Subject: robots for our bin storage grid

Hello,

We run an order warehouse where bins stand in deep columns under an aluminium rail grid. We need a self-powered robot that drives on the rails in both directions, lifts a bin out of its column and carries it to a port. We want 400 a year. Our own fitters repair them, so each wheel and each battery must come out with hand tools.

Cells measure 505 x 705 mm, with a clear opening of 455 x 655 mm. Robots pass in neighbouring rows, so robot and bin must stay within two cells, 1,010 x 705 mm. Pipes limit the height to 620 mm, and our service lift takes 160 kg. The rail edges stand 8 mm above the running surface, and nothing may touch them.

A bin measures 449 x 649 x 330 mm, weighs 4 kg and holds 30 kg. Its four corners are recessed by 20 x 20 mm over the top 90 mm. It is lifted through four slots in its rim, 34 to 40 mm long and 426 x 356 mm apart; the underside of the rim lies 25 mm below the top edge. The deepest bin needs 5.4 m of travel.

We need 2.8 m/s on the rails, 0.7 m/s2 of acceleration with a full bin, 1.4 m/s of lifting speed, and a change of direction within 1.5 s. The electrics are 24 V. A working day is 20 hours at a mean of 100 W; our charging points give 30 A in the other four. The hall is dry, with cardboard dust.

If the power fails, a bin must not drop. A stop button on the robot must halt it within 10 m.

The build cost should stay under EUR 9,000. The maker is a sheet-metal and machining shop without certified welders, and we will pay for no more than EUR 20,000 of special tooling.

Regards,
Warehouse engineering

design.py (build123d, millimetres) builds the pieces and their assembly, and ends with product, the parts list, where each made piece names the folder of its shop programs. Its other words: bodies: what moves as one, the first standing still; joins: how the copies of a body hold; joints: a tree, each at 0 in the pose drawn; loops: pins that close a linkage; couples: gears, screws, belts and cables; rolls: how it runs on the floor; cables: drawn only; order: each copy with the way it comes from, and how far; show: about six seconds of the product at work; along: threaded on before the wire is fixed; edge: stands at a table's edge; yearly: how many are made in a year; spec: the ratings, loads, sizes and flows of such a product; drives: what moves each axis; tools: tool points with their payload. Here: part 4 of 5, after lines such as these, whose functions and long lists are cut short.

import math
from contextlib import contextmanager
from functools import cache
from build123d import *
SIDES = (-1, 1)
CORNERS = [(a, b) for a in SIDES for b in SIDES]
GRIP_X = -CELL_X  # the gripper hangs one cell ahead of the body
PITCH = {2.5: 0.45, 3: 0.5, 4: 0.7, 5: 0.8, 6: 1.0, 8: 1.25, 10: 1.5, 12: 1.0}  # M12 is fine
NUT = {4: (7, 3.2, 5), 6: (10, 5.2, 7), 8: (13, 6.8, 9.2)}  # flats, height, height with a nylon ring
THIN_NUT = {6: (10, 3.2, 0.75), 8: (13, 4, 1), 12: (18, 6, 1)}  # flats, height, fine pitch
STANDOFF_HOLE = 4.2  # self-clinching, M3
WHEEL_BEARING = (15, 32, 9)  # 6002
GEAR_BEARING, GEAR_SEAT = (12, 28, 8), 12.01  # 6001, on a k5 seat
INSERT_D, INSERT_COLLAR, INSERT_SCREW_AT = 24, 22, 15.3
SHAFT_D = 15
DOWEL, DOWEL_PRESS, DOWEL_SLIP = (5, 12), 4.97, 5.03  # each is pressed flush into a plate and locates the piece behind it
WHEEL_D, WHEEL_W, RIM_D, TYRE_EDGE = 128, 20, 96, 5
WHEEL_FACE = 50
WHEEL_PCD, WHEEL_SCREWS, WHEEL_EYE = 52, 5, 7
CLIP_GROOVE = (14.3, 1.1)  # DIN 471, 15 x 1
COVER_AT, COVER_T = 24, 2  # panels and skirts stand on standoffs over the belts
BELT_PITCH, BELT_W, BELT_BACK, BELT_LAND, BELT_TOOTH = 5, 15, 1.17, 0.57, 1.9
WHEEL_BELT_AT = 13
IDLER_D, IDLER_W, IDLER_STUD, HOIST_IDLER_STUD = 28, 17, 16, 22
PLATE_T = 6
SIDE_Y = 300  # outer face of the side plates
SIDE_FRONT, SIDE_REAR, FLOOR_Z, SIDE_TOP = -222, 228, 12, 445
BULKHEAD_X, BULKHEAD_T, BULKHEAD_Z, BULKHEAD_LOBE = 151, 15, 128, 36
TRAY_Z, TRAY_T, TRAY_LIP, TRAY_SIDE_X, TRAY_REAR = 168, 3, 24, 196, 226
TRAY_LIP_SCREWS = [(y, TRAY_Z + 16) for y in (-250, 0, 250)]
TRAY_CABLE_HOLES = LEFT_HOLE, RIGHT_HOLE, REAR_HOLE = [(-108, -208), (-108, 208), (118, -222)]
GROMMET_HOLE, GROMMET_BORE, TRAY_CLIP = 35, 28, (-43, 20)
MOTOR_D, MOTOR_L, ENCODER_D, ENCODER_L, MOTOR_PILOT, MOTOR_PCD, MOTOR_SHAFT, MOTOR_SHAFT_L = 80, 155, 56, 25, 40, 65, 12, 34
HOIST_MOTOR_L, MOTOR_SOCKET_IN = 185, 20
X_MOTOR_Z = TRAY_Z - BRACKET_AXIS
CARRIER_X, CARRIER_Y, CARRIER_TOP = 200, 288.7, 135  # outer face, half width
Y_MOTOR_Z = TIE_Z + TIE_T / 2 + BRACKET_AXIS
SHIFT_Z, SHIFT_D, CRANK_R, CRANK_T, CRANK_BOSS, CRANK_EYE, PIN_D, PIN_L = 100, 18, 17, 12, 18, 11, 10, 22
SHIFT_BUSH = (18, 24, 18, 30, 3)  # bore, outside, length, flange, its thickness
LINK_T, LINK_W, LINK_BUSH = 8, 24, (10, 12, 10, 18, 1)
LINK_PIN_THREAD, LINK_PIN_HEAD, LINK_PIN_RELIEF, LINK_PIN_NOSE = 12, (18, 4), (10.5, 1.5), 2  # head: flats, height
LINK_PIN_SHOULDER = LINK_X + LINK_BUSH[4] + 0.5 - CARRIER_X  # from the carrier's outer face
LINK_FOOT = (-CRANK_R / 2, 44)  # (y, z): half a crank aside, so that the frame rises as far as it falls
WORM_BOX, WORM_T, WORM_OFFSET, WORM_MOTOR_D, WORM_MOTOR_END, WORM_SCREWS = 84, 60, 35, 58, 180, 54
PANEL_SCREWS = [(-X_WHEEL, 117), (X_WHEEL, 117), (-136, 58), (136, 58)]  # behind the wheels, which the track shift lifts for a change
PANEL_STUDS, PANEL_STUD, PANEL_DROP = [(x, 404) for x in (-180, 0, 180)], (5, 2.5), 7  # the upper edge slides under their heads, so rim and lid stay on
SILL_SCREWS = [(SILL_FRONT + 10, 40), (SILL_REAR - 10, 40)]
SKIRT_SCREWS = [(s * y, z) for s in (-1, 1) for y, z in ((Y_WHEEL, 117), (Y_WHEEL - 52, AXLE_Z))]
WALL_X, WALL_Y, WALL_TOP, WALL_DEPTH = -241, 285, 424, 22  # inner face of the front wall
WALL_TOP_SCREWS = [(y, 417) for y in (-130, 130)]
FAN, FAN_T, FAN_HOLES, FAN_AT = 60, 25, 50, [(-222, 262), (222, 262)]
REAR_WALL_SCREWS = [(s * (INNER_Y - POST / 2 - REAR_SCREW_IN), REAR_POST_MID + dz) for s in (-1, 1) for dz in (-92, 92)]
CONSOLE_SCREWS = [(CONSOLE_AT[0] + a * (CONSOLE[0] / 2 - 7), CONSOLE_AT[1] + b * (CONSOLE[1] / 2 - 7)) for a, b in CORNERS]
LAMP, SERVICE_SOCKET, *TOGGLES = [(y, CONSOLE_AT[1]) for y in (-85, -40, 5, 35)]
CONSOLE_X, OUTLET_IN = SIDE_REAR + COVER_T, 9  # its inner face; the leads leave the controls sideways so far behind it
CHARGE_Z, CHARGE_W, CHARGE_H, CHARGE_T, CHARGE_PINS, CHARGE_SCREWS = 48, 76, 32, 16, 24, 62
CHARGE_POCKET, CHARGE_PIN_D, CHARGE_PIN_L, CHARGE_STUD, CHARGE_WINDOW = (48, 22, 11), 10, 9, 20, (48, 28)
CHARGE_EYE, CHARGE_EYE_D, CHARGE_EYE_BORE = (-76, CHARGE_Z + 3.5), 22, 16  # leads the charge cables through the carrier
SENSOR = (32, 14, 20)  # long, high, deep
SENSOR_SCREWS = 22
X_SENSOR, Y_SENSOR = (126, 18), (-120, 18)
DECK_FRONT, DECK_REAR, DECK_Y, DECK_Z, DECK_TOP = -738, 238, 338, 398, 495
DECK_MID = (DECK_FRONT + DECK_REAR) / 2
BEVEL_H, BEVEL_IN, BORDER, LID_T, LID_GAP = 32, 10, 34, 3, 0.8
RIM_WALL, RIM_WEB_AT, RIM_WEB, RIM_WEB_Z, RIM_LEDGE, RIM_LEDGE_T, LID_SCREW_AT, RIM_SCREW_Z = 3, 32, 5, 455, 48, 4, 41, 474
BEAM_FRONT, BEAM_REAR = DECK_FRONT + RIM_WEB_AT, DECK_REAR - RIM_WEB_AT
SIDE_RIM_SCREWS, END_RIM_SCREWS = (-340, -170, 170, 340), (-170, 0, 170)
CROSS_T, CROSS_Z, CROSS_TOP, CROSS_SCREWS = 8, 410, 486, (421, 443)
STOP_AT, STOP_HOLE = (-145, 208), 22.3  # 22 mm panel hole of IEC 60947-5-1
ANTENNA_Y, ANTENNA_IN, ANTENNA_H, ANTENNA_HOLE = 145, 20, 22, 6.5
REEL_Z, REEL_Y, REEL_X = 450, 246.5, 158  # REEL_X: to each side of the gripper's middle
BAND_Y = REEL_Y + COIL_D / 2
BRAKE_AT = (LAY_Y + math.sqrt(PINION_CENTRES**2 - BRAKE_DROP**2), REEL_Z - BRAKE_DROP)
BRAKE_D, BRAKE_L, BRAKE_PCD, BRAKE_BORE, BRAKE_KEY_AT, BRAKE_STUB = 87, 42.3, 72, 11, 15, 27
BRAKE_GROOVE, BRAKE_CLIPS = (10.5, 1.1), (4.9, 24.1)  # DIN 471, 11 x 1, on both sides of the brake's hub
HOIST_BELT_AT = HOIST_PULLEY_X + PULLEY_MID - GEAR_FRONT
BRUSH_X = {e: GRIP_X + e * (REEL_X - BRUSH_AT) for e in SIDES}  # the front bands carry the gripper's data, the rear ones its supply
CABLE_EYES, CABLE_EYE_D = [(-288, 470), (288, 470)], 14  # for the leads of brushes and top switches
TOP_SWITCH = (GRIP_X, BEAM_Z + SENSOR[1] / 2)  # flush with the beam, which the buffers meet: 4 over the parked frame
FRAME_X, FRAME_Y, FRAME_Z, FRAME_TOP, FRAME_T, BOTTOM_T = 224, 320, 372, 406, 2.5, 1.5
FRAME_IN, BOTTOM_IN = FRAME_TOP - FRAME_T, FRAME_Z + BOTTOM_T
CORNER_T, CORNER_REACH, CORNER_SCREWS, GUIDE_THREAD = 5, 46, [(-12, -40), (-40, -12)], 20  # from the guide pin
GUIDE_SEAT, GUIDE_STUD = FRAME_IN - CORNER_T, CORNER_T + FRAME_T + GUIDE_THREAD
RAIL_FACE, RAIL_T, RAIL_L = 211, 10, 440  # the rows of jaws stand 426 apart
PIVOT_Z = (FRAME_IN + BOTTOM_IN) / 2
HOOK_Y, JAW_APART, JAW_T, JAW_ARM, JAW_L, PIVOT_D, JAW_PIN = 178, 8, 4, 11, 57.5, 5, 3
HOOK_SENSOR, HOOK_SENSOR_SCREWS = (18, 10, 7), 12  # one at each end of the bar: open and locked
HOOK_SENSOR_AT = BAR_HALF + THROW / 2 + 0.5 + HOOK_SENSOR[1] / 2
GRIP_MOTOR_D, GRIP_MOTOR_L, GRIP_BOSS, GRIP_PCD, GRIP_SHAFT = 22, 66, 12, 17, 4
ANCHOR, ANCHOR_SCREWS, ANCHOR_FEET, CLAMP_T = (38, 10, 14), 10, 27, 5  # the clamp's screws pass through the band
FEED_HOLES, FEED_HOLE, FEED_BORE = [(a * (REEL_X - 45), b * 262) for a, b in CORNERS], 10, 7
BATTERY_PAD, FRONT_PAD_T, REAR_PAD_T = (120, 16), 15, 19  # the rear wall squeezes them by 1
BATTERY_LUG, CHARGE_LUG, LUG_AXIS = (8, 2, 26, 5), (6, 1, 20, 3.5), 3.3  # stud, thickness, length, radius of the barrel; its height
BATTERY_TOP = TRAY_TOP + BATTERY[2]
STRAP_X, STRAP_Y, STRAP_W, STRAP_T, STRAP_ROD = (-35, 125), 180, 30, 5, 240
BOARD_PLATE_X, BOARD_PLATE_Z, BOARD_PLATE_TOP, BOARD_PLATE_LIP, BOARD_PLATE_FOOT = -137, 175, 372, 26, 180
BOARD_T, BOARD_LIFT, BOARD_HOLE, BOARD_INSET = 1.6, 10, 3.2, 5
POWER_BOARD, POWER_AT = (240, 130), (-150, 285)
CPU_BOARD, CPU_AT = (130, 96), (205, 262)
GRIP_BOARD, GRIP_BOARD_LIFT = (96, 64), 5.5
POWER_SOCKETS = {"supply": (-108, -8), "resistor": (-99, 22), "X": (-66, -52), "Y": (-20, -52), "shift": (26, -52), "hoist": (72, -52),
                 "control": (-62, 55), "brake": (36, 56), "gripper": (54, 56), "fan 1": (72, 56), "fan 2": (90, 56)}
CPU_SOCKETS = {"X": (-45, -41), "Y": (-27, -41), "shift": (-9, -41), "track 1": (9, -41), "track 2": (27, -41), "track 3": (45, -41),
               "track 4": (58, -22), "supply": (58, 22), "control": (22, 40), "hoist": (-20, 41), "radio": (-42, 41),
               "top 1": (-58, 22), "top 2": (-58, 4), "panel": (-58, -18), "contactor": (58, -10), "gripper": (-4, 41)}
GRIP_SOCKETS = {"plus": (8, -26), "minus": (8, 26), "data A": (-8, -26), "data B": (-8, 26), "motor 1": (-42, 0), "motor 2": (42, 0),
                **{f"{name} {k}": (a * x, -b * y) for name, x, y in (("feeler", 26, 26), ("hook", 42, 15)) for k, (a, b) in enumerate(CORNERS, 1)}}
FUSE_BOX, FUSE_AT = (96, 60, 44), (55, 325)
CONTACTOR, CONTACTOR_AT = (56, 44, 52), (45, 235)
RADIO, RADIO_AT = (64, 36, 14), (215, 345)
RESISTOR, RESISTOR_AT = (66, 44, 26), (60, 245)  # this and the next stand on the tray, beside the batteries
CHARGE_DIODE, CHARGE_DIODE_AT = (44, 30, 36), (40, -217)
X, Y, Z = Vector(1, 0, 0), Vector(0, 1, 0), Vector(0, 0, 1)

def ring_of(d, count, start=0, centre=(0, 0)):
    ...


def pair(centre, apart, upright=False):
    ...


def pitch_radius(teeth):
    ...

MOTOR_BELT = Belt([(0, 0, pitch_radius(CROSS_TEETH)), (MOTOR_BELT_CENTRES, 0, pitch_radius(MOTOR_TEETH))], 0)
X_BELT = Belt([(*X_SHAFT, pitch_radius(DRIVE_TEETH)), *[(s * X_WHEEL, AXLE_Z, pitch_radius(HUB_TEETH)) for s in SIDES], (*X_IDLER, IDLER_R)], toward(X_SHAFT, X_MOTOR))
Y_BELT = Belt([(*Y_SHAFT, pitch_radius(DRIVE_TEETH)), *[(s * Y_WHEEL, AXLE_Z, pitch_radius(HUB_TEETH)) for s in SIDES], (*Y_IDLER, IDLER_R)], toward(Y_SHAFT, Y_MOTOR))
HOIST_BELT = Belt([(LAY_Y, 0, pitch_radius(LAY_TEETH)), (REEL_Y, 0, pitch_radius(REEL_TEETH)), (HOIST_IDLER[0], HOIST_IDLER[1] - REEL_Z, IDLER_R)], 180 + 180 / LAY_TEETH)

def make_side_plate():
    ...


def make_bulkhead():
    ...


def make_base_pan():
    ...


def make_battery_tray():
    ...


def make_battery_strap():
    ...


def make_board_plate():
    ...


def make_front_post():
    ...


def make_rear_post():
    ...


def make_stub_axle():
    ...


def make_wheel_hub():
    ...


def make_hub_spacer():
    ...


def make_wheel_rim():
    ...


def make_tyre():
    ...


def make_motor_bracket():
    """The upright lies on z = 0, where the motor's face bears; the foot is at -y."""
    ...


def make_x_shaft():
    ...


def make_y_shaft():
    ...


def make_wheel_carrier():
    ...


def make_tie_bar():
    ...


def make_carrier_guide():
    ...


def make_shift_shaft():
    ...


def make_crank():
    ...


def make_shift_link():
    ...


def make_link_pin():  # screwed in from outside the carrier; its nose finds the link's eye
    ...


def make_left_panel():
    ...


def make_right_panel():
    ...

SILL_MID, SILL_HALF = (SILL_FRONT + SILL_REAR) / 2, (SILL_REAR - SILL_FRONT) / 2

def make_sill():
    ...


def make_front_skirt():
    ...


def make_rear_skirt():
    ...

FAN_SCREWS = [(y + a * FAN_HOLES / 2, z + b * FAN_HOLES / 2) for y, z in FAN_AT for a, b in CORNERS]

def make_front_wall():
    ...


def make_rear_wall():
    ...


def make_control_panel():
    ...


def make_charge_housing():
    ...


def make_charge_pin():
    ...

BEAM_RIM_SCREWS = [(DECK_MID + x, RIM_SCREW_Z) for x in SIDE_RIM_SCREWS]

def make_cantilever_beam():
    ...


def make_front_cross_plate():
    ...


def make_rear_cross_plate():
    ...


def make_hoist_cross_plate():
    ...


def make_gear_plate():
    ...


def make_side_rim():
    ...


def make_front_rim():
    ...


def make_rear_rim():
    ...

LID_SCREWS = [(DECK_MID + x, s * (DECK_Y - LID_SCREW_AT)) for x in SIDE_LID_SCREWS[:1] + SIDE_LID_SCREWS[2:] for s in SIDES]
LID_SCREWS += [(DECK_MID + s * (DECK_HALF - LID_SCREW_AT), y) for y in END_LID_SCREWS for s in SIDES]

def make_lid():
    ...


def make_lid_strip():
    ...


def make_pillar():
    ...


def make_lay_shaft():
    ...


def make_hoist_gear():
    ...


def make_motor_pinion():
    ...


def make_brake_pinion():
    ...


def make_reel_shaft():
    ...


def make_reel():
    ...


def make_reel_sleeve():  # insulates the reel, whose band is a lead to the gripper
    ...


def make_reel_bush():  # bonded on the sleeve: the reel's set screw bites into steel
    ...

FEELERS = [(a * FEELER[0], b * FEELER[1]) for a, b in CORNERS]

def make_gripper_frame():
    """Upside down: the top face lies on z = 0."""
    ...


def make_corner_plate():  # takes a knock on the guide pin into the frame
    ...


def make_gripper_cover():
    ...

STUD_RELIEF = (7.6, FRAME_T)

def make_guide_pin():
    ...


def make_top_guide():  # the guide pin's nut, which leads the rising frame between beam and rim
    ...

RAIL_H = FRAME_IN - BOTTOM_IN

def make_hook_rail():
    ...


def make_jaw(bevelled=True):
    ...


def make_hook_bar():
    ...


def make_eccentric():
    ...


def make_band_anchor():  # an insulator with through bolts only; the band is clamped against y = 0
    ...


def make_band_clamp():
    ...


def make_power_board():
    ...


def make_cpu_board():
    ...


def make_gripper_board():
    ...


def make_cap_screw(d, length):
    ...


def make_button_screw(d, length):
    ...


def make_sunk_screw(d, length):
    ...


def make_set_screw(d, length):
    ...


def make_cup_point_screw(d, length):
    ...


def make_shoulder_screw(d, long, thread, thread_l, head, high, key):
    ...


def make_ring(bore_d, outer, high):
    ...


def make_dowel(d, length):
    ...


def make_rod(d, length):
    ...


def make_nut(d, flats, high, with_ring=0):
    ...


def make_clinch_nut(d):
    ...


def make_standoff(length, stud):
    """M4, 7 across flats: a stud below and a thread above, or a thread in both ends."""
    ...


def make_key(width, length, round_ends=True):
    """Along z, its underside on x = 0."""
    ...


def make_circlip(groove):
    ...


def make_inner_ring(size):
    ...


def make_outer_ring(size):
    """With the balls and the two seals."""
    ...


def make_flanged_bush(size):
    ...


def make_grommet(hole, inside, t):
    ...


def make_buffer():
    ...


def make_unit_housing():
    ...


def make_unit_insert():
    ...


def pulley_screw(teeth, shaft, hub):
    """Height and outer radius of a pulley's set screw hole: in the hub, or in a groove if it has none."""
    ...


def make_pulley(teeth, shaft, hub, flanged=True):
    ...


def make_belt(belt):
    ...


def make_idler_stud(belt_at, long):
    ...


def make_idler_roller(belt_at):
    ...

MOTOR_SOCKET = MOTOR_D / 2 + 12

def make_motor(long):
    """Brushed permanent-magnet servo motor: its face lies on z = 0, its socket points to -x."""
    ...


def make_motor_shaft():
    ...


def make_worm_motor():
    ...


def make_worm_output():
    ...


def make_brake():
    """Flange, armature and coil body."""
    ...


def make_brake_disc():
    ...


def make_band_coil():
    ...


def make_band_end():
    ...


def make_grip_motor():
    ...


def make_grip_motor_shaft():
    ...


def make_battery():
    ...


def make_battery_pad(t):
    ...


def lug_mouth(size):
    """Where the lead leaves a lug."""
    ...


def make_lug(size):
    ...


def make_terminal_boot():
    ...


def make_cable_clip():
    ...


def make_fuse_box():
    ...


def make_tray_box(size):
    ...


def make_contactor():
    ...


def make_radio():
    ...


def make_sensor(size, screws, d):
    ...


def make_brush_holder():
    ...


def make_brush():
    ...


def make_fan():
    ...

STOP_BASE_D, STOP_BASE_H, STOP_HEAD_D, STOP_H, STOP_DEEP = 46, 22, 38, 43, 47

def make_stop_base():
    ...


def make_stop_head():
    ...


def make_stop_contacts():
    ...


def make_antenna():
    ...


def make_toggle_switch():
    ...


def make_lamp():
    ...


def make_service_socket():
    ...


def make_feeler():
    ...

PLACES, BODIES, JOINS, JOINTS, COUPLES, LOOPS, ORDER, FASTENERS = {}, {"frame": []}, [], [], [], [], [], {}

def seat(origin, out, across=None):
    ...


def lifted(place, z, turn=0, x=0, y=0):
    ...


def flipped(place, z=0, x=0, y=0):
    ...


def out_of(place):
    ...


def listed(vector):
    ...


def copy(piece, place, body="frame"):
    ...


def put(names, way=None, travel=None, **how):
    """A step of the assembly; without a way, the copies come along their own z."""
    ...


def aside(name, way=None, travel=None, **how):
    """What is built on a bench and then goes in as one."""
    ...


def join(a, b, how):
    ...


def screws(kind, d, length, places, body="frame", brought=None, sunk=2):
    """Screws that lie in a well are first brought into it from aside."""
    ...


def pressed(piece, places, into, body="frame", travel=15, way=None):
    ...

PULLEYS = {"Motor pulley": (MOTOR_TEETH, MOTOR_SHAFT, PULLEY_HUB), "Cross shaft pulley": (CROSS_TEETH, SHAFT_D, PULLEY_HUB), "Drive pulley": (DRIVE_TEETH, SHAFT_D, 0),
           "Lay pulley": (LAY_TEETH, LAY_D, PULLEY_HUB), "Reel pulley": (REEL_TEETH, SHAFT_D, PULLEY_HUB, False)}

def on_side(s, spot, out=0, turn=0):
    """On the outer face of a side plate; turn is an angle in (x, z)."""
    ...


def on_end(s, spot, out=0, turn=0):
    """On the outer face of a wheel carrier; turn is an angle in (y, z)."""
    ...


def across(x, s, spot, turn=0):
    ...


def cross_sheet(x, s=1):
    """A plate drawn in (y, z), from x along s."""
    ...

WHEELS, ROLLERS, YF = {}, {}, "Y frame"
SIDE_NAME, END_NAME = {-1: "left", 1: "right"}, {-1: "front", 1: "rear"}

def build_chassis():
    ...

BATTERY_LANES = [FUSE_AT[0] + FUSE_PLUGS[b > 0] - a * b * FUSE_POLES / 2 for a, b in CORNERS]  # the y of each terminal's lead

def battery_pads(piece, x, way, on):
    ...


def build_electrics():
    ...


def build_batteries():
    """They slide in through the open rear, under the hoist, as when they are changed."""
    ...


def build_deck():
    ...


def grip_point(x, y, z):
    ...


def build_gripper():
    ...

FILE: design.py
def build_skin():
    with aside("front wall", path=[listed(-32 * X), listed(-30 * Z), listed(-480 * X)]):
        put(copy("Front wall", cross_sheet(WALL_X - COVER_T)))
        put([copy("Fan", across(WALL_X, 1, spot)) for spot in FAN_AT], travel=30)
        screws("Button screw", 4, 35, [across(WALL_X - COVER_T, -1, spot) for spot in FAN_SCREWS])
        put([copy("Lock nut M4", across(WALL_X + FAN_T, 1, spot)) for spot in FAN_SCREWS], travel=12)
    screws("Button screw", 4, 8, [across(WALL_X - COVER_T, -1, spot) for spot in TRAY_LIP_SCREWS + WALL_TOP_SCREWS])
    outer = COVER_AT + COVER_T
    for e in SIDES:
        put([copy("Panel standoff", on_end(e, spot), YF) for spot in SKIRT_SCREWS], travel=10)
        place = cross_sheet(e * (CARRIER_X + outer), -e)
        if e < 0:
            put(copy("Front skirt", place, YF), -X, 50)
        else:
            with aside("rear skirt", X, 50):
                sheet, housing = put(copy("Rear skirt", place, YF)), on_end(1, (0, CHARGE_Z), outer)
                pressed("Clinch nut M4", [on_end(1, spot, COVER_AT) * Rot(180, 0, 0) for spot in pair((0, CHARGE_Z), CHARGE_SCREWS)], sheet, YF)
                with aside("charge plug", X, 20):
                    put(copy("Charge housing", housing, YF))
                    put([copy("Charge pin", lifted(housing, CHARGE_T - CHARGE_POCKET[2], x=x), YF) for x, _ in pair((0, 0), CHARGE_PINS)], travel=30)
                    put([copy("Nut M6", flipped(housing, x=x), YF) for x, _ in pair((0, 0), CHARGE_PINS)], travel=18)
                screws("Button screw", 4, 20, [lifted(housing, CHARGE_T, x=x) for x, _ in pair((0, 0), CHARGE_SCREWS)], YF)
                lugs = [across(CARRIER_X + outer - NUT[6][1], -1, spot, turn) for spot, turn in zip(pair((0, CHARGE_Z), CHARGE_PINS), (135, 180))]
                put([copy("Charge lug", lug, YF) for lug in lugs], travel=15)
                put([copy("Lock nut M6", lifted(lug, CHARGE_LUG[1]), YF) for lug in lugs], travel=15)
        screws("Button screw", 4, 8, [on_end(e, spot, outer) for spot in SKIRT_SCREWS], YF)
    with aside("rear wall", X, 40):
        wall = put(copy("Rear wall", cross_sheet(SIDE_REAR)))
        battery_pads("Rear battery pad", SIDE_REAR, -1, wall)
        pressed("Clinch nut M4", [across(SIDE_REAR, -1, spot) for spot in CONSOLE_SCREWS], wall)
    screws("Button screw", 4, 8, [across(CONSOLE_X, 1, spot) for spot in REAR_WALL_SCREWS])
    with aside("control panel", X, 30):
        put(copy("Control panel", cross_sheet(CONSOLE_X)))
        put([copy("Toggle switch", across(CONSOLE_X, 1, spot)) for spot in TOGGLES], -X, 22)
        put([copy("Thin nut M6", across(CONSOLE_X + COVER_T, 1, spot)) for spot in TOGGLES], travel=20)
        put([copy("Status lamp", across(CONSOLE_X + COVER_T, 1, LAMP)), copy("Service socket", across(CONSOLE_X + COVER_T, 1, SERVICE_SOCKET))], travel=22)
        put([copy("Thin nut M8", across(CONSOLE_X, -1, LAMP)), copy("Thin nut M12", across(CONSOLE_X, -1, SERVICE_SOCKET))], travel=20)
    screws("Button screw", 4, 8, [across(CONSOLE_X + COVER_T, 1, spot) for spot in CONSOLE_SCREWS])
    for s in SIDES:
        put([copy("Panel standoff", on_side(s, spot)) for spot in PANEL_STUDS + PANEL_SCREWS + SILL_SCREWS], travel=10)
        put([copy("Panel stud, thread lock", on_side(s, spot, COVER_AT)) for spot in PANEL_STUDS], travel=10)
        put(copy(SIDE_NAME[s].title() + " panel", seat((0, s * (SIDE_Y + outer), 0), -s * Y, s * X)), path=[listed(-PANEL_DROP * Z), listed(40 * s * Y)])
        put(copy("Sill", seat((SILL_MID, s * (SIDE_Y + outer), 0), -s * Y, s * X)), s * Y, 40)
        screws("Button screw", 4, 8, [on_side(s, spot, outer) for spot in PANEL_SCREWS + SILL_SCREWS])
    for name, place in WHEELS.items():
        with aside(name, out_of(place), 25):
            rim = put(copy("Wheel rim", place, name))
            put(join(copy("Tyre", place, name), rim, "overmould"), in_place="poured")  # in the mould
        screws("Countersunk screw", 5, 20, [lifted(place, WHEEL_FACE, x=x, y=y) for x, y in ring_of(WHEEL_PCD, WHEEL_SCREWS)], name)


ANTENNA_AT = Vector(DECK_REAR - ANTENNA_IN, ANTENNA_Y, DECK_TOP)


def build_top():
    for s in SIDES:
        put(copy("Side rim", seat((DECK_MID, s * DECK_Y, DECK_Z), Z, -s * X)), s * Y, 60)
        screws("Button screw", 5, 12, [flipped(on_side(s, spot)) for spot in BEAM_RIM_SCREWS], brought=40 * Z)
    put(copy("Front rim", seat((DECK_FRONT, 0, DECK_Z), Z, -Y)), -X, 60)
    with aside("rear rim", X, 60):
        put(copy("Rear rim", seat((DECK_REAR, 0, DECK_Z), Z, Y)))
        put(copy("Antenna", Location(ANTENNA_AT)), Z, 20)
        put(copy("Thin nut M6", flipped(Location(ANTENNA_AT), -LID_T)), travel=15)
    for e, x in ((1, BEAM_FRONT + CROSS_T), (-1, BEAM_REAR - CROSS_T)):
        screws("Button screw", 5, 14, [across(x, e, (y, RIM_SCREW_Z)) for y in END_RIM_SCREWS], brought=40 * Z)
    with aside("lid", Z, 60):
        stop = Location((*STOP_AT, DECK_TOP))
        put(copy("Lid", Location((0, 0, DECK_TOP - LID_T))))
        put([copy("Stop button base", stop), copy("Stop button head", stop)], Z, 20)
        put(copy("Stop button nut", flipped(stop, -LID_T)), travel=15)
        put(copy("Stop button contacts", stop), -Z, 15)
    put(copy("Lid strip", Location((0, 0, DECK_TOP - LID_T))), Z, 40)
    screws("Lid screw", 3, 8, [Location((*spot, DECK_TOP)) for spot in LID_SCREWS])

build_chassis()
build_electrics()
build_deck()
build_batteries()
build_skin()
with aside("gripper", -Z, 60):
    build_gripper()
build_top()


def placed(piece, part):
    return [place * part for place in PLACES[piece]]


# ---- Cables
RED, DARK, GREY, ORANGE = "red rubber", "black rubber", "grey rubber", "orange rubber"
LOOP_R = 32  # the free loop of a lead that moves with the Y frame


def lead(d, finish, *corners, body="frame", loop=0):
    """Straight runs between corners, bent to three diameters or more. Corner number `loop` hangs free: what lies before it rides on the Y frame."""
    spots = [Vector(spot) for spot in corners]
    ways = [(b - a).normalized() for a, b in zip(spots, spots[1:])]
    through = [(YF if loop else body, spots[0], ways[0])]
    for k, (spot, before, after) in enumerate(zip(spots[1:], ways, ways[1:]), 1):
        back = (LOOP_R if k == loop else 3 * d + 1) * math.tan(math.radians(before.get_angle(after)) / 2)
        through += [(YF if k <= loop else body, spot - back * before, before), (YF if k < loop else body, spot + back * after, after)]
    through.append((body, spots[-1], ways[-1]))
    return {"d": d, "finish": finish, "through": [[on, [round(v, 1) for v in spot], listed(way)] for on, spot, way in through]}


def socket(at, spot, x, along):
    """The last two corners of a lead that plugs into an upright board from the lane at x."""
    return [(out, at[0] - spot[0] + along[0], at[1] + spot[1] + along[1]) for out in (x, BOARD_PLATE_X - BOARD_LIFT - BOARD_T)]


def power(name, x, along=(0, 0)):
    return socket(POWER_AT, POWER_SOCKETS[name], x, along)


def cpu(name, x, along=(0, 0)):
    return socket(CPU_AT, CPU_SOCKETS[name], x, along)


def up_through(hole, dx, dy, start, end):
    return [(hole[0] + dx, hole[1] + dy, z) for z in (start, end)]


def motor_socket(number, encoder=False):
    """1: Y, 2: X, 3: hoist."""
    long = HOIST_MOTOR_L if number == 3 else MOTOR_L
    reach, back = (ENCODER_D / 2 + 8, -long - ENCODER_L / 2) if encoder else (MOTOR_SOCKET, MOTOR_SOCKET_IN - long)
    return lifted([*PLACES["Servo motor"], *PLACES["Hoist motor"]][number - 1], back, x=-reach).position


def away(start, step):
    return [Vector(start), Vector(start) + step]


def supply_leads():
    front, top, (y, z) = BOARD_PLATE_X - FUSE_BOX[2], FUSE_AT[1] + FUSE_BOX[1] / 2 + 10, FUSE_AT
    middle, side, studs = BOARD_PLATE_X - FUSE_BOX[2] / 2, y + FUSE_BOX[0] / 2, BOARD_PLATE_X - CONTACTOR[2] - 6
    (contactor_y, contactor_z), coil = CONTACTOR_AT, CONTACTOR_AT[0] + CONTACTOR[0] / 2
    stop = Vector(*STOP_AT, DECK_TOP - STOP_DEEP)
    for lug, lane, colour in zip(PLACES["Battery lug"], BATTERY_LANES, (RED, DARK, DARK, RED)):
        start = (lug * lug_mouth(BATTERY_LUG)).position
        high = BATTERY_TOP + STRAP_T + 9 if start.X > 0 else start.Z  # the rear leads cross the straps in clips
        yield lead(8, colour, start, (start.X, lane, high), (middle, lane, high), (middle, lane, top))
    yield lead(6, RED, *away((front, y + 20, z - 15), -39 * X), *away((studs, contactor_y + 14, contactor_z), -25 * X)[::-1])
    yield lead(6, RED, *away((studs, contactor_y - 14, contactor_z), -25 * X), *power("supply", -220, (0, -3.6)))
    yield lead(6, DARK, *away((front, y - 30, z - 15), -25 * X), *power("supply", -206, (0, 3.6)))
    yield lead(3, DARK, *away((middle, side, z - 20), 20 * Y), *cpu("supply", -166, (0, 1.6)))
    yield lead(3, RED, *away((middle, side, z + 15), 60 * Y), (middle, side + 60, 415), *away(stop - 10 * Y, -20 * Z)[::-1])
    yield lead(3, RED, *away(stop + 10 * Y, -25 * Z), (-176, 190, 392), (-176, 147, 350), *cpu("supply", -176, (0, -1.6)))
    yield lead(4, ORANGE, (-165, coil, contactor_z + 15.5), *cpu("contactor", -165, (0, -1.5)))
    yield lead(3, ORANGE, *away((studs + 2, contactor_y - 14, contactor_z + 5), 30 * Z), (studs + 2, 110, contactor_z + 35), *cpu("contactor", studs + 2, (0, 2.5)))
    x, y = RESISTOR_AT[0] - RESISTOR[0] / 2, RESISTOR_AT[1] + 15
    yield lead(6, ORANGE, (x, y, 192), (-228, y, 195), (-228, 20, 195), (-223, -51, 195), *power("resistor", -223))


def drive_leads():
    shift, brake = Vector(WORM_T / 2 - BULKHEAD_X, -WORM_MOTOR_END, SHIFT_Z + WORM_OFFSET), Vector(-140, BRAKE_AT[0] + BRAKE_D / 2, BRAKE_AT[1])
    yield lead(9, DARK, *away(motor_socket(2), -30 * X), (-59, -160, X_MOTOR_Z), *up_through(LEFT_HOLE, 4, 5, X_MOTOR_Z, 196), (-170, -203, 196), (-205, -120, 196), *power("X", -205))
    yield lead(9, DARK, *away(motor_socket(1), 42 * Y), (-113, 274, Y_MOTOR_Z), *up_through(RIGHT_HOLE, -5, 3, Y_MOTOR_Z, 197), (-190, 211, 197), (-190, -70, 197), *power("Y", -190), loop=1)
    yield lead(6, DARK, shift + Vector(8, 0, -8), *up_through(LEFT_HOLE, -9, 0, shift.Z - 8, 184), (-195, -208, 184), *power("shift", -195))
    yield lead(9, DARK, *away(motor_socket(3), -124 * Y), (-6, -265, 388), (-200, -265, 388), *power("hoist", -200))
    yield lead(4, DARK, *away(brake, 16 * Y), (brake.X, brake.Y + 16, 382), (-192, brake.Y + 16, 382), (-192, -186, 382), *power("brake", -192))
    yield lead(4, RED, brake + Vector(-10, -0.7, 8), (brake.X - 10, STOP_AT[1] - 19, brake.Z + 8))  # the coil's plus, through the stop button's second contact
    yield lead(4, GREY, *away(motor_socket(2, True), -30 * X), (-43, -30, 156), (-43, 70, 156), (-100, 110, 156), *up_through(RIGHT_HOLE, 8, -6, 156, 187), (-150, 198, 187), (-182, 250, 187), *cpu("X", -182))
    yield lead(4, GREY, *away(motor_socket(1, True), 38 * Y), (-100, 254, Y_MOTOR_Z), *up_through(RIGHT_HOLE, 8, 7, Y_MOTOR_Z, 181), (-128, 232, 181), (-168, 232, 181), *cpu("Y", -168), loop=1)
    yield lead(4, GREY, shift + Vector(10, 0, 6), *up_through(LEFT_HOLE, -3, -9, shift.Z + 6, 180), (-206, -217, 180), (-206, 214, 180), *cpu("shift", -206))
    yield lead(4, GREY, *away(motor_socket(3, True), -25 * Y), (55, -150, 440), (55, 225, 440), (-100, 240, 385), (-185, 240, 385), *cpu("hoist", -185))


def sensor_leads():
    top, inside = X_SENSOR[1] + SENSOR[1] / 2, {s: s * (SIDE_Y + 2.5) for s in SIDES}
    side = lambda s: [(X_SENSOR[0], inside[s], top), (X_SENSOR[0], inside[s], 45), (100, inside[s], 80)]
    end = lambda e: [(e * (CARRIER_X + 2.5), Y_SENSOR[0], z) for z in (top, 82)]
    forward = lambda y, x, to: [(40, y, 180), (x, y, 180), (x, to, 180)]
    yield lead(3, GREY, *side(1), (100, 282, 80), (-110, 282, 80), *up_through(RIGHT_HOLE, -2, -9, 80, 180), (-166, 196, 180), *cpu("track 1", -166))
    yield lead(3, GREY, *side(-1), *up_through(REAR_HOLE, -6, -6, 80, 180), *forward(-272, -216, 178), *cpu("track 2", -216))
    yield lead(3, GREY, *end(-1), (-100, Y_SENSOR[0], 82), *up_through(LEFT_HOLE, 6, -7, 82, 188), (-130, -222, 188), (-211, -222, 188), (-211, 160, 188), *cpu("track 3", -211), loop=2)
    yield lead(3, GREY, *end(1), (124, Y_SENSOR[0], 82), *up_through(REAR_HOLE, 6, -6, 82, 185), (40, -277, 185), (-221, -277, 185), (-221, 147, 185), *cpu("track 4", -221), loop=2)
    inlet, diode = BOARD_PLATE_X - FUSE_BOX[2], [Vector(CHARGE_DIODE_AT[0] + s * CHARGE_DIODE[0] / 2, CHARGE_DIODE_AT[1], 200) for s in SIDES]
    for s, lug, colour in zip(SIDES, PLACES["Charge lug"], (DARK, RED)):
        mouth, (y, z), run, rise = lug * lug_mouth(CHARGE_LUG), (CHARGE_EYE[0], CHARGE_EYE[1] - 3.5 * s), 196 + 4 * s, FUSE_AT[0] + 38 - 4 * s
        x, lane = mouth.position.X, REAR_HOLE[0] + 4 * s
        over = [(x, -8, CHARGE_Z + 20), (x, -26, CHARGE_Z + 20), (x, -48, z)] if s < 0 else []
        rising = [mouth.position, *over, (x, y, z), (lane, y, z), (lane, -125, 100 + 4 * s), *up_through(REAR_HOLE, 4 * s, 5, 100 + 4 * s, run)]
        onward = [(-200, -284, run), (-231, -250, run), (-231, -200, run + 12), (-231, rise, run + 12), *[(x, rise, FUSE_AT[1] - 8 * s) for x in (-231, inlet)]]
        if s < 0:
            yield lead(5, colour, *rising, (40, -284, run), *onward, loop=len(over) + 2)
        else:
            yield lead(5, colour, *rising, diode[1], loop=2)
            yield lead(5, colour, *away(diode[0], -25 * X), (-70, -284, run), *onward)


def deck_leads():
    eye_y, eye_z = CABLE_EYES[1]
    for s, name, colour in ((-1, "top 2", DARK), (1, "top 1", RED)):
        y, z = s * (eye_y - 2), eye_z + 3
        across_bay = [(-186, y, 392), (-186, -204 + s, 392)] if s > 0 else [(-186, y, 410), (-186, -230, 370)]
        yield lead(3, colour, (BRUSH_X[1], y, REEL_Z + 9), (BRUSH_X[1], y, z), (-186, y, z), *across_bay, *power("gripper", -186, (1.5 * s, 0)))
        lane, y, z = -214 + 2 * s, s * (eye_y + 3.5), eye_z + 2.5
        plug = cpu("gripper", lane, (-2 * s, 0))  # RS-485: A on the right band, B on the left
        yield lead(3, ORANGE, (BRUSH_X[-1], y, REEL_Z + 9), (BRUSH_X[-1], y, z), (lane, y, z), (lane, y, 402), (lane, plug[0][1], 402), *plug)
        y, z = s * eye_y, eye_z - 3.5
        down = [(-196, y, 300)] if s > 0 else [(-196, y, 395), (-208, -250, 395), (-208, 263, 395)]
        yield lead(3, GREY, (TOP_SWITCH[0], y, TOP_SWITCH[1] + SENSOR[1] / 2), (TOP_SWITCH[0], y, z), (-196, y, z), *down, *cpu(name, down[-1][0]))
    fans = [(wall := WALL_X + FAN_T / 2, y, z + FAN / 2) for y, z in FAN_AT]
    yield lead(3, DARK, fans[0], *power("fan 1", wall))
    yield lead(3, DARK, *away(fans[1], 80 * Z), (wall, -240, fans[0][2] + 80), *power("fan 2", wall))


def control_leads():
    (y, z), x = RADIO_AT, BOARD_PLATE_X - RADIO[2] / 2
    yield lead(7, GREY, *power("control", -209)[::-1], (-209, 140, 345), *cpu("control", -209))
    yield lead(4, GREY, *away((BOARD_PLATE_X - RADIO[2], y + 28, z), -22 * X), *cpu("radio", -173))
    yield lead(3, DARK, (x, y, z + RADIO[1] / 2 + 7), (x, y, 395), (ANTENNA_AT.X, y, 395), (ANTENNA_AT.X, ANTENNA_Y, 430), ANTENNA_AT - 14 * Z)
    for k, (spot, high) in enumerate(((TOGGLES[1], 6.5), (TOGGLES[0], 6.5), (SERVICE_SOCKET, 5), (LAMP, 3))):
        x, run = CONSOLE_X - OUTLET_IN, 377 + 4 * k
        yield lead(3, GREY, (x, spot[0], spot[1] + high), (x, spot[0], run), (x, 268, run), (-164 - 4 * k, 278, run), (-164 - 4 * k, 278, 270), *cpu("panel", -164 - 4 * k, (0, 6 - 4 * k)))


def gripper_leads():
    g, low = "gripper", BOTTOM_IN + 7.5
    plug = lambda name: [grip_point(GRIP_SOCKETS[name][0], -GRIP_SOCKETS[name][1], z) for z in (low, FRAME_IN - GRIP_BOARD_LIFT - BOARD_T)]
    for (x, y), (a, b), name, colour in zip(FEED_HOLES, CORNERS, ("data B", "data A", "minus", "plus"), (ORANGE, ORANGE, DARK, RED)):
        clamp = grip_point(a * (REEL_X - ANCHOR[0] / 2), b * (BAND_Y - CLAMP_T / 2), FRAME_TOP + ANCHOR[2] / 2 + 3)  # soldered to its end
        yield lead(2.5, colour, *away(clamp, -10 * a * X), grip_point(x, y, clamp.Z), grip_point(x, y, low), grip_point(8 * a, b * 110, low), *plug(name), body=g)
    for k, (a, b) in enumerate(CORNERS, 1):
        x, y = a * (RAIL_FACE + HOOK_SENSOR[2] / 2), b * (RAIL_L / 2 + 8)
        yield lead(2, GREY, grip_point(x, b * (HOOK_SENSOR_AT + HOOK_SENSOR[1] / 2), PIVOT_Z), grip_point(x, y, PIVOT_Z), grip_point(a * 185, y, PIVOT_Z), grip_point(a * 90, b * 50, low), *plug(f"hook {k}"), body=g)
    for e, name in zip(SIDES, ("motor 1", "motor 2")):
        end = RAIL_FACE - RAIL_T - GRIP_MOTOR_L
        yield lead(3, DARK, *away(grip_point(e * end, 0, PIVOT_Z), -15 * e * X), grip_point(e * (end - 40), 0, low), *plug(name), body=g)
    for k, (x, y) in enumerate(FEELERS, 1):
        side = math.copysign(1, y)
        yield lead(2, GREY, grip_point(x, y - 6 * side, low - 3), grip_point(x, y - 40 * side, low - 3), *plug(f"feeler {k}"), body=g)


BANDS = [{"d": 2, "finish": "stainless steel", "through": [["frame", [GRIP_X + a * REEL_X, b * BAND_Y, REEL_Z], [0, 0, -1]],
                                                          ["gripper", [GRIP_X + a * REEL_X, b * BAND_Y, FRAME_TOP + ANCHOR[2]], [0, 0, -1]]]} for a, b in CORNERS]
CABLES = [*BANDS, *supply_leads(), *drive_leads(), *sensor_leads(), *deck_leads(), *control_leads(), *gripper_leads()]


def made(folder, material, finish, **more):
    return {"folder": folder, "material": material, "finish": finish, **more}


def bought(name, material, finish, grams=None, **more):
    return {"bought": name, "material": material, "finish": finish, **({"grams": grams} if grams else {}), **more}


def thread(d, start, end, male=False, pitch=None):
    return {"male": male, "d": d, "pitch": pitch or PITCH[d], "from": list(start), "to": list(end)}


def tapped(d, spots, start, end):
    return [thread(d, (*spot, start), (*spot, end)) for spot in spots]


def stud(d, start, end, pitch=None):
    return [thread(d, (0, 0, start), (0, 0, end), True, pitch)]


def pulley_entry(teeth, shaft, hub, flanged=True):
    height, outer = pulley_screw(teeth, shaft, hub)
    return bought(f"timing pulley HTD 5M, {teeth} teeth, 15 mm belt, bore {shaft}, keyway" + ", no flanges" * (not flanged), "aluminium 6061", "aluminium",
                  threads=[thread(4, (0, shaft / 2, height), (0, min(outer, pitch_radius(teeth) - 2.8), height))])


def belt_entry(belt):
    return bought(f"timing belt HTD 5M, 5 mm pitch, 15 wide, endless, {belt.teeth * BELT_PITCH} long", "rubber", "black rubber", flexible=True)


PLATE, SHEET, PROFILE, SHAFT_STEEL = "aluminium 6061-T6", "aluminium 5052-H32", "aluminium 6063-T6", "steel C45"
BLACK, ANODISED, GREEN = "#1c2226 paint", "#1c2226 anodised", "#c3cf78 paint"
SERVO = "brushed DC servo motor 24 V 650 W, 3000 rpm, 2.1 N m, 80 x 180, with encoder"
HOIST_SERVO = "brushed DC servo motor 24 V 790 W, 3000 rpm, 2.5 N m, 80 x 210, with encoder"
SHIFT_MOTOR = "worm gear motor 24 V 180 W, 30 rpm, 35 N m, hollow shaft 18, absolute encoder on the output"
GRIP_MOTOR = "planetary gear motor 22 mm, 24 V, 90 rpm, 0.25 N m, encoder"
BRAKE = "spring-applied holding brake 3.5 N m, 24 V, with varistor, bore 11, 87 x 42.3, flange"  # 1.7 times the load; a harder stop would lift the rear wheels
UNIT = "flange bearing unit KFL002, bore 15, sealed"
IDLER = "belt idler 28 x 17 on two ball bearings, eccentric stud M8"
LONG_IDLER = "belt idler 28 x 17 on two ball bearings, long eccentric stud M8"
BRUSH_UNIT = "carbon brush 5 x 8 in an insulated spring holder, 10 A"
STOP = "emergency stop button 22 mm, 38 mm head, yellow base, twist release, 2 NC"
TRAVEL_SPEED = round(math.degrees(3100 / (WHEEL_D / 2)))  # 3.1 m/s
X_DRIVE, Y_DRIVE = "X wheel left front", "Y wheel front left"

if __name__ == "__main__":
    assembly = Compound(children=[
        *placed("Base pan", make_base_pan()),  # Base pan
        *placed("Clinch nut M5", make_clinch_nut(5)),  # Clinch nut M5
        *placed("Side plate", make_side_plate()),  # Side plate
        *placed("Dowel", make_dowel(*DOWEL)),  # Dowel
        *placed("Stub axle", make_stub_axle()),  # Stub axle
        *placed("Axle washer", make_ring(8.4, 24, 2)),  # Axle washer
        *placed("Cap screw M8x16, thread lock", make_cap_screw(8, 16)),  # Cap screw M8x16, thread lock
        *placed("Idler stud", make_idler_stud(WHEEL_BELT_AT, IDLER_STUD)),  # Idler stud
        *placed("Idler roller", make_idler_roller(WHEEL_BELT_AT)),  # Idler roller
        *placed("Lock nut M8", make_nut(8, *NUT[8])),  # Lock nut M8
        *placed("Carrier guide", make_carrier_guide()),  # Carrier guide
        *placed("Cap screw M5x16, thread lock", make_cap_screw(5, 16)),  # Cap screw M5x16, thread lock
        *placed("Wheel carrier", make_wheel_carrier()),  # Wheel carrier
        *placed("Charge grommet", make_grommet(CHARGE_EYE_D, CHARGE_EYE_BORE, PLATE_T)),  # Charge grommet
        *placed("Tie bar", make_tie_bar()),  # Tie bar
        *placed("Button screw M6x20", make_button_screw(6, 20)),  # Button screw M6x20
        *placed("Y shaft", make_y_shaft()),  # Y shaft
        *placed("Key 5x5x16", make_key(5, 16)),  # Key 5x5x16
        *placed("Cross shaft pulley", make_pulley(*PULLEYS["Cross shaft pulley"])),  # Cross shaft pulley
        *placed("Set screw M4x5, thread lock", make_set_screw(4, 5)),  # Set screw M4x5, thread lock
        *placed("Bearing unit housing", make_unit_housing()),  # Bearing unit housing
        *placed("Bearing unit insert", make_unit_insert()),  # Bearing unit insert
        *placed("Cap screw M6x14, thread lock", make_cap_screw(6, 14)),  # Cap screw M6x14, thread lock
        *placed("Motor bracket", make_motor_bracket()),  # Motor bracket
        *placed("Servo motor", make_motor(MOTOR_L)),  # Servo motor
        *placed("Servo motor shaft", make_motor_shaft()),  # Servo motor shaft
        *placed("Cap screw M5x12", make_cap_screw(5, 12)),  # Cap screw M5x12
        *placed("Key 4x4x20", make_key(4, 20)),  # Key 4x4x20
        *placed("Motor pulley", make_pulley(*PULLEYS["Motor pulley"])),  # Motor pulley
        *placed("Cap screw M6x16, thread lock", make_cap_screw(6, 16)),  # Cap screw M6x16, thread lock
        *placed("Motor belt", make_belt(MOTOR_BELT)),  # Motor belt
        *placed("Bulkhead", make_bulkhead()),  # Bulkhead
        *placed("Shift bush", make_flanged_bush(SHIFT_BUSH)),  # Shift bush
        *placed("Shift gear motor", make_worm_motor()),  # Shift gear motor
        *placed("Shift gear motor output", make_worm_output()),  # Shift gear motor output
        *placed("Cap screw M6x25", make_cap_screw(6, 25)),  # Cap screw M6x25
        *placed("Shift shaft", make_shift_shaft()),  # Shift shaft
        *placed("Key 6x6x32", make_key(6, 32)),  # Key 6x6x32
        *placed("Key 6x6x12", make_key(6, 12, round_ends=False)),  # Key 6x6x12
        *placed("Crank", make_crank()),  # Crank
        *placed("Crank pin", make_dowel(PIN_D, PIN_L)),  # Crank pin
        *placed("Shift link", make_shift_link()),  # Shift link
        *placed("Link bush", make_flanged_bush(LINK_BUSH)),  # Link bush
        *placed("Link pin, thread lock", make_link_pin()),  # Link pin, thread lock
        *placed("X shaft", make_x_shaft()),  # X shaft
        *placed("Battery tray", make_battery_tray()),  # Battery tray
        *placed("Clinch nut M6", make_clinch_nut(6)),  # Clinch nut M6
        *placed("Clinch nut M4", make_clinch_nut(4)),  # Clinch nut M4
        *placed("Braking resistor", make_tray_box(RESISTOR)),  # Braking resistor
        *placed("Charge diode", make_tray_box(CHARGE_DIODE)),  # Charge diode
        *placed("Tray grommet", make_grommet(GROMMET_HOLE, GROMMET_BORE, TRAY_T)),  # Tray grommet
        *placed("Cable clip", make_cable_clip()),  # Cable clip
        *placed("Cap screw M6x12", make_cap_screw(6, 12)),  # Cap screw M6x12
        *placed("Button screw M5x12", make_button_screw(5, 12)),  # Button screw M5x12
        *placed("Cap screw M6x20", make_cap_screw(6, 20)),  # Cap screw M6x20
        *placed("Button screw M5x8", make_button_screw(5, 8)),  # Button screw M5x8
        *placed("Drive pulley", make_pulley(*PULLEYS["Drive pulley"])),  # Drive pulley
        *placed("Wheel hub", make_wheel_hub()),  # Wheel hub
        *placed("Wheel bearing inner ring", make_inner_ring(WHEEL_BEARING)),  # Wheel bearing inner ring
        *placed("Wheel bearing outer ring", make_outer_ring(WHEEL_BEARING)),  # Wheel bearing outer ring
        *placed("Hub spacer", make_hub_spacer()),  # Hub spacer
        *placed("Circlip", make_circlip(CLIP_GROOVE)),  # Circlip
        *placed("X wheel belt", make_belt(X_BELT)),  # X wheel belt
        *placed("Y wheel belt", make_belt(Y_BELT)),  # Y wheel belt
        *placed("Track sensor", make_sensor(SENSOR, SENSOR_SCREWS, 3)),  # Track sensor
        *placed("Cap screw M3x25", make_cap_screw(3, 25)),  # Cap screw M3x25
        *placed("Board plate", make_board_plate()),  # Board plate
        *placed("Board standoff", make_ring(3, STANDOFF_HOLE, BOARD_LIFT + COVER_T)),  # Board standoff
        *placed("Battery pad", make_battery_pad(FRONT_PAD_T)),  # Battery pad
        *placed("Rear battery pad", make_battery_pad(REAR_PAD_T)),  # Rear battery pad
        *placed("Power board", make_power_board()),  # Power board
        *placed("CPU board", make_cpu_board()),  # CPU board
        *placed("Cap screw M3x8", make_cap_screw(3, 8)),  # Cap screw M3x8
        *placed("Fuse box", make_fuse_box()),  # Fuse box
        *placed("Main contactor", make_contactor()),  # Main contactor
        *placed("Radio", make_radio()),  # Radio
        *placed("Button screw M4x8", make_button_screw(4, 8)),  # Button screw M4x8
        *placed("Front post", make_front_post()),  # Front post
        *placed("Cap screw M6x10", make_cap_screw(6, 10)),  # Cap screw M6x10
        *placed("Rear post", make_rear_post()),  # Rear post
        *placed("Cantilever beam", make_cantilever_beam()),  # Cantilever beam
        *placed("Hoist cross plate", make_hoist_cross_plate()),  # Hoist cross plate
        *placed("Pillar", make_pillar()),  # Pillar
        *placed("Lay shaft", make_lay_shaft()),  # Lay shaft
        *placed("Lay pulley", make_pulley(*PULLEYS["Lay pulley"])),  # Lay pulley
        *placed("Hoist gear", make_hoist_gear()),  # Hoist gear
        *placed("Gear bearing inner ring", make_inner_ring(GEAR_BEARING)),  # Gear bearing inner ring
        *placed("Gear bearing outer ring", make_outer_ring(GEAR_BEARING)),  # Gear bearing outer ring
        *placed("Brake pinion", make_brake_pinion()),  # Brake pinion
        *placed("Hoist belt", make_belt(HOIST_BELT)),  # Hoist belt
        *placed("Gear plate", make_gear_plate()),  # Gear plate
        *placed("Hoist motor", make_motor(HOIST_MOTOR_L)),  # Hoist motor
        *placed("Hoist motor shaft", make_motor_shaft()),  # Hoist motor shaft
        *placed("Motor pinion", make_motor_pinion()),  # Motor pinion
        *placed("Key 4x4x16", make_key(4, 16)),  # Key 4x4x16
        *placed("Hoist brake", make_brake()),  # Hoist brake
        *placed("Hoist brake disc", make_brake_disc()),  # Hoist brake disc
        *placed("Brake circlip", make_circlip(BRAKE_GROOVE)),  # Brake circlip
        *placed("Cap screw M4x50", make_cap_screw(4, 50)),  # Cap screw M4x50
        *placed("Reel shaft", make_reel_shaft()),  # Reel shaft
        *placed("Key 5x5x25", make_key(5, 25)),  # Key 5x5x25
        *placed("Reel sleeve", make_reel_sleeve()),  # Reel sleeve
        *placed("Set screw M4x8, thread lock", make_set_screw(4, 8)),  # Set screw M4x8, thread lock
        *placed("Reel bush", make_reel_bush()),  # Reel bush
        *placed("Reel", make_reel()),  # Reel
        *placed("Set screw M5x6, thread lock", make_cup_point_screw(5, 6)),  # Set screw M5x6, thread lock
        *placed("Button screw M4x6, thread lock", make_button_screw(4, 6)),  # Button screw M4x6, thread lock
        *placed("Lifting band", make_band_coil()),  # Lifting band
        *placed("Reel pulley", make_pulley(*PULLEYS["Reel pulley"])),  # Reel pulley
        *placed("Hoist idler stud", make_idler_stud(HOIST_BELT_AT, HOIST_IDLER_STUD)),  # Hoist idler stud
        *placed("Hoist idler roller", make_idler_roller(HOIST_BELT_AT)),  # Hoist idler roller
        *placed("Front cross plate", make_front_cross_plate()),  # Front cross plate
        *placed("Rear cross plate", make_rear_cross_plate()),  # Rear cross plate
        *placed("Brush holder", make_brush_holder()),  # Brush holder
        *placed("Carbon brush", make_brush()),  # Carbon brush
        *placed("Cap screw M4x12", make_cap_screw(4, 12)),  # Cap screw M4x12
        *placed("Top switch", make_sensor(SENSOR, SENSOR_SCREWS, 3)),  # Top switch
        *placed("Battery", make_battery()),  # Battery
        *placed("Strap rod", make_rod(6, STRAP_ROD)),  # Strap rod
        *placed("Battery strap", make_battery_strap()),  # Battery strap
        *placed("Lock nut M6", make_nut(6, *NUT[6])),  # Lock nut M6
        *placed("Battery lug", make_lug(BATTERY_LUG)),  # Battery lug
        *placed("Cap screw M8x12", make_cap_screw(8, 12)),  # Cap screw M8x12
        *placed("Terminal boot", make_terminal_boot()),  # Terminal boot
        *placed("Front wall", make_front_wall()),  # Front wall
        *placed("Fan", make_fan()),  # Fan
        *placed("Button screw M4x35", make_button_screw(4, 35)),  # Button screw M4x35
        *placed("Lock nut M4", make_nut(4, *NUT[4])),  # Lock nut M4
        *placed("Panel standoff", make_standoff(COVER_AT, 6)),  # Panel standoff
        *placed("Front skirt", make_front_skirt()),  # Front skirt
        *placed("Rear skirt", make_rear_skirt()),  # Rear skirt
        *placed("Charge housing", make_charge_housing()),  # Charge housing
        *placed("Charge pin", make_charge_pin()),  # Charge pin
        *placed("Nut M6", make_nut(6, *NUT[6][:2])),  # Nut M6
        *placed("Charge lug", make_lug(CHARGE_LUG)),  # Charge lug
        *placed("Button screw M4x20", make_button_screw(4, 20)),  # Button screw M4x20
        *placed("Rear wall", make_rear_wall()),  # Rear wall
        *placed("Control panel", make_control_panel()),  # Control panel
        *placed("Toggle switch", make_toggle_switch()),  # Toggle switch
        *placed("Thin nut M6", make_nut(6, *THIN_NUT[6][:2])),  # Thin nut M6
        *placed("Status lamp", make_lamp()),  # Status lamp
        *placed("Service socket", make_service_socket()),  # Service socket
        *placed("Thin nut M12", make_nut(12, *THIN_NUT[12][:2])),  # Thin nut M12
        *placed("Panel stud, thread lock", make_shoulder_screw(*PANEL_STUD, 4, 6, 9, 2.5, 2.5)),  # Panel stud, thread lock
        *placed("Sill", make_sill()),  # Sill
        *placed("Left panel", make_left_panel()),  # Left panel
        *placed("Right panel", make_right_panel()),  # Right panel
        *placed("Wheel rim", make_wheel_rim()),  # Wheel rim
        *placed("Tyre", make_tyre()),  # Tyre
        *placed("Countersunk screw M5x20, thread lock", make_sunk_screw(5, 20)),  # Countersunk screw M5x20, thread lock
        *placed("Gripper frame", make_gripper_frame()),  # Gripper frame
        *placed("Gripper board standoff", make_ring(3, STANDOFF_HOLE, GRIP_BOARD_LIFT + FRAME_T)),  # Gripper board standoff
        *placed("Feed grommet", make_grommet(FEED_HOLE, FEED_BORE, FRAME_T)),  # Feed grommet
        *placed("Band anchor", make_band_anchor()),  # Band anchor
        *placed("Band clamp", make_band_clamp()),  # Band clamp
        *placed("Band end", make_band_end()),  # Band end
        *placed("Button screw M4x25", make_button_screw(4, 25)),  # Button screw M4x25
        *placed("Button screw M4x16, thread lock", make_button_screw(4, 16)),  # Button screw M4x16, thread lock
        *placed("Corner plate", make_corner_plate()),  # Corner plate
        *placed("Button screw M4x10, thread lock", make_button_screw(4, 10)),  # Button screw M4x10, thread lock
        *placed("Hook rail", make_hook_rail()),  # Hook rail
        *placed("Grip motor", make_grip_motor()),  # Grip motor
        *placed("Grip motor shaft", make_grip_motor_shaft()),  # Grip motor shaft
        *placed("Eccentric", make_eccentric()),  # Eccentric
        *placed("Set screw M3x4, thread lock", make_set_screw(3, 4)),  # Set screw M3x4, thread lock
        *placed("Cap screw M2.5x14", make_cap_screw(2.5, 14)),  # Cap screw M2.5x14
        *placed("Jaw", make_jaw()),  # Jaw
        *placed("Jaw pin", make_dowel(JAW_PIN, 6)),  # Jaw pin
        *placed("Hook bar", make_hook_bar()),  # Hook bar
        *placed("Jaw shoulder screw, thread lock", make_shoulder_screw(PIVOT_D, 6.2, 4, 8, 9, 4, 2.5)),  # Jaw shoulder screw, thread lock
        *placed("Hook sensor", make_sensor(HOOK_SENSOR, HOOK_SENSOR_SCREWS, 2.5)),  # Hook sensor
        *placed("Gripper board", make_gripper_board()),  # Gripper board
        *placed("Gripper standoff", make_standoff(RAIL_H, 0)),  # Gripper standoff
        *placed("Gripper cover", make_gripper_cover()),  # Gripper cover
        *placed("Feeler switch", make_feeler()),  # Feeler switch
        *placed("Thin nut M8", make_nut(8, *THIN_NUT[8][:2])),  # Thin nut M8
        *placed("Guide pin", make_guide_pin()),  # Guide pin
        *placed("Top guide", make_top_guide()),  # Top guide
        *placed("Top buffer", make_buffer()),  # Top buffer
        *placed("Side rim", make_side_rim()),  # Side rim
        *placed("Front rim", make_front_rim()),  # Front rim
        *placed("Rear rim", make_rear_rim()),  # Rear rim
        *placed("Antenna", make_antenna()),  # Antenna
        *placed("Button screw M5x14", make_button_screw(5, 14)),  # Button screw M5x14
        *placed("Lid", make_lid()),  # Lid
        *placed("Lid strip", make_lid_strip()),  # Lid strip
        *placed("Stop button base", make_stop_base()),  # Stop button base
        *placed("Stop button head", make_stop_head()),  # Stop button head
        *placed("Stop button nut", make_ring(22, 29, 6)),  # Stop button nut
        *placed("Stop button contacts", make_stop_contacts()),  # Stop button contacts
        *placed("Lid screw M3x8", make_sunk_screw(3, 8)),  # Lid screw M3x8
    ])

product = {
    "name": "Grid storage retrieval robot",
    "yearly": 400,
    "pieces": {
        "Side plate": made("side_plate", PLATE, ANODISED),
        "Bulkhead": made("bulkhead", PLATE, ANODISED),
        "Base pan": made("base_pan", SHEET, BLACK),
        "Battery tray": made("battery_tray", SHEET, BLACK),
        "Battery strap": made("battery_strap", "mild steel S235", "zinc steel"),
        "Board plate": made("board_plate", SHEET, "aluminium"),
        "Front post": made("front_post", PROFILE, ANODISED),
        "Rear post": made("rear_post", PLATE, "aluminium"),
        "Stub axle": made("stub_axle", SHAFT_STEEL, "blackened steel"),
        "Wheel hub": made("wheel_hub", PLATE, "aluminium"),
        "Hub spacer": made("hub_spacer", PLATE, "aluminium"),
        "Wheel rim": made("wheel_rim", PLATE, "aluminium"),
        "Tyre": made("tyre", "TPU", "#2a2f32 rubber"),  # polyurethane, 95 Shore A: 760 N on a front wheel squash the tread by 0.6 of its 7
        "Motor bracket": made("motor_bracket", "mild steel S235", "zinc steel"),
        "X shaft": made("x_shaft", SHAFT_STEEL, "steel"),
        "Y shaft": made("y_shaft", SHAFT_STEEL, "steel"),
        "Wheel carrier": made("wheel_carrier", PLATE, ANODISED, threads=tapped(LINK_PIN_THREAD, [LINK_FOOT], 0, PLATE_T)),
        "Tie bar": made("tie_bar", PLATE, "aluminium"),

        "Carrier guide": made("carrier_guide", "acetal (POM)", "black plastic"),
        "Shift shaft": made("shift_shaft", SHAFT_STEEL, "steel"),
        "Crank": made("crank", "structural steel S355", "blackened steel"),
        "Shift link": made("shift_link", "structural steel S355", "blackened steel"),
        "Link pin, thread lock": made("link_pin", SHAFT_STEEL, "blackened steel", threads=stud(LINK_PIN_THREAD, -LINK_PIN_RELIEF[1], LINK_PIN_SHOULDER)),
        "Left panel": made("left_panel", SHEET, GREEN),
        "Right panel": made("right_panel", SHEET, GREEN),
        "Sill": made("sill", SHEET, BLACK),
        "Front skirt": made("front_skirt", SHEET, BLACK),
        "Rear skirt": made("rear_skirt", SHEET, BLACK),
        "Front wall": made("front_wall", SHEET, BLACK),
        "Rear wall": made("rear_wall", SHEET, BLACK),
        "Control panel": made("control_panel", SHEET, BLACK),
        "Charge housing": made("charge_housing", "acetal (POM)", "black plastic"),
        "Charge pin": made("charge_pin", "brass C360", "brass"),
        "Cantilever beam": made("cantilever_beam", PLATE, "aluminium"),
        "Front cross plate": made("front_cross_plate", PLATE, "aluminium"),
        "Rear cross plate": made("rear_cross_plate", PLATE, "aluminium"),
        "Hoist cross plate": made("hoist_cross_plate", PLATE, "aluminium"),
        "Gear plate": made("gear_plate", PLATE, "aluminium"),
        "Side rim": made("side_rim", PROFILE, BLACK),
        "Front rim": made("front_rim", PROFILE, BLACK),
        "Rear rim": made("rear_rim", PROFILE, BLACK),
        "Lid": made("lid", SHEET, GREEN),
        "Lid strip": made("lid_strip", SHEET, GREEN),
        "Pillar": made("pillar", PLATE, "aluminium"),
        "Lay shaft": made("lay_shaft", SHAFT_STEEL, "steel"),
        "Hoist gear": made("hoist_gear", SHAFT_STEEL, "steel"),
        "Motor pinion": made("motor_pinion", "alloy steel 42CrMo4", "steel"),
        "Brake pinion": made("brake_pinion", "alloy steel 42CrMo4", "steel"),
        "Reel shaft": made("reel_shaft", SHAFT_STEEL, "steel"),
        "Reel": made("reel", "brass C360", "brass"),
        "Reel sleeve": made("reel_sleeve", "PA6-GF30", "black plastic"),
        "Reel bush": made("reel_bush", "mild steel S235", "blackened steel"),
        "Gripper frame": made("gripper_frame", SHEET, BLACK),
        "Gripper cover": made("gripper_cover", SHEET, BLACK),
        "Corner plate": made("corner_plate", PLATE, "aluminium"),
        "Guide pin": made("guide_pin", "acetal (POM)", "#d5dadb plastic", threads=stud(10, STUD_RELIEF[1], GUIDE_STUD)),
        "Top guide": made("top_guide", "acetal (POM)", "#d5dadb plastic", threads=tapped(10, [(0, 0)], 0, GUIDE_THREAD + 2.5)),
        "Hook rail": made("hook_rail", PLATE, "aluminium"),
        "Jaw": made("jaw", "stainless steel 304", "stainless steel"),
        "Hook bar": made("hook_bar", "stainless steel 304", "stainless steel"),
        "Eccentric": made("eccentric", "brass C360", "brass"),
        "Band anchor": made("band_anchor", "phenolic laminate", "brown plastic"),
        "Band clamp": made("band_clamp", "brass C260", "brass"),
        "Power board": made("power_board", "FR4", "green plastic"),
        "CPU board": made("cpu_board", "FR4", "green plastic"),
        "Gripper board": made("gripper_board", "FR4", "green plastic"),
        "Servo motor": bought(SERVO, "steel", "black paint", 3850, threads=tapped(5, ring_of(MOTOR_PCD, 4, 45), 0, -10)),
        "Servo motor shaft": bought(SERVO, "steel C45", "steel", 46),
        "Hoist motor": bought(HOIST_SERVO, "steel", "black paint", 4650, threads=tapped(5, ring_of(MOTOR_PCD, 4, 45), 0, -10)),
        "Hoist motor shaft": bought(HOIST_SERVO, "steel C45", "steel", 46),
        "Shift gear motor": bought(SHIFT_MOTOR, "aluminium A380", "grey paint", 3200, threads=tapped(6, [(a * WORM_SCREWS / 2, b * WORM_SCREWS / 2) for a, b in CORNERS], 0, 12)),
        "Shift gear motor output": bought(SHIFT_MOTOR, "steel C45", "steel", 200),
        "Grip motor": bought(GRIP_MOTOR, "steel and zinc", "steel", 88, threads=tapped(2.5, ring_of(GRIP_PCD, 4, 45), 0, -5)),
        "Grip motor shaft": bought(GRIP_MOTOR, "steel C45", "steel", 2),
        "Hoist brake": bought(BRAKE, "mild steel S235", "zinc steel", 1080),
        "Hoist brake disc": bought(BRAKE, "steel hub, aluminium disc with linings", "black linings", 80),
        "Bearing unit housing": bought(UNIT, "zinc", "grey zinc", 65),
        "Bearing unit insert": bought(UNIT, "bearing steel 100Cr6", "steel", 35, threads=[thread(4, (0, SHAFT_D / 2, INSERT_SCREW_AT), (0, INSERT_COLLAR / 2, INSERT_SCREW_AT))]),
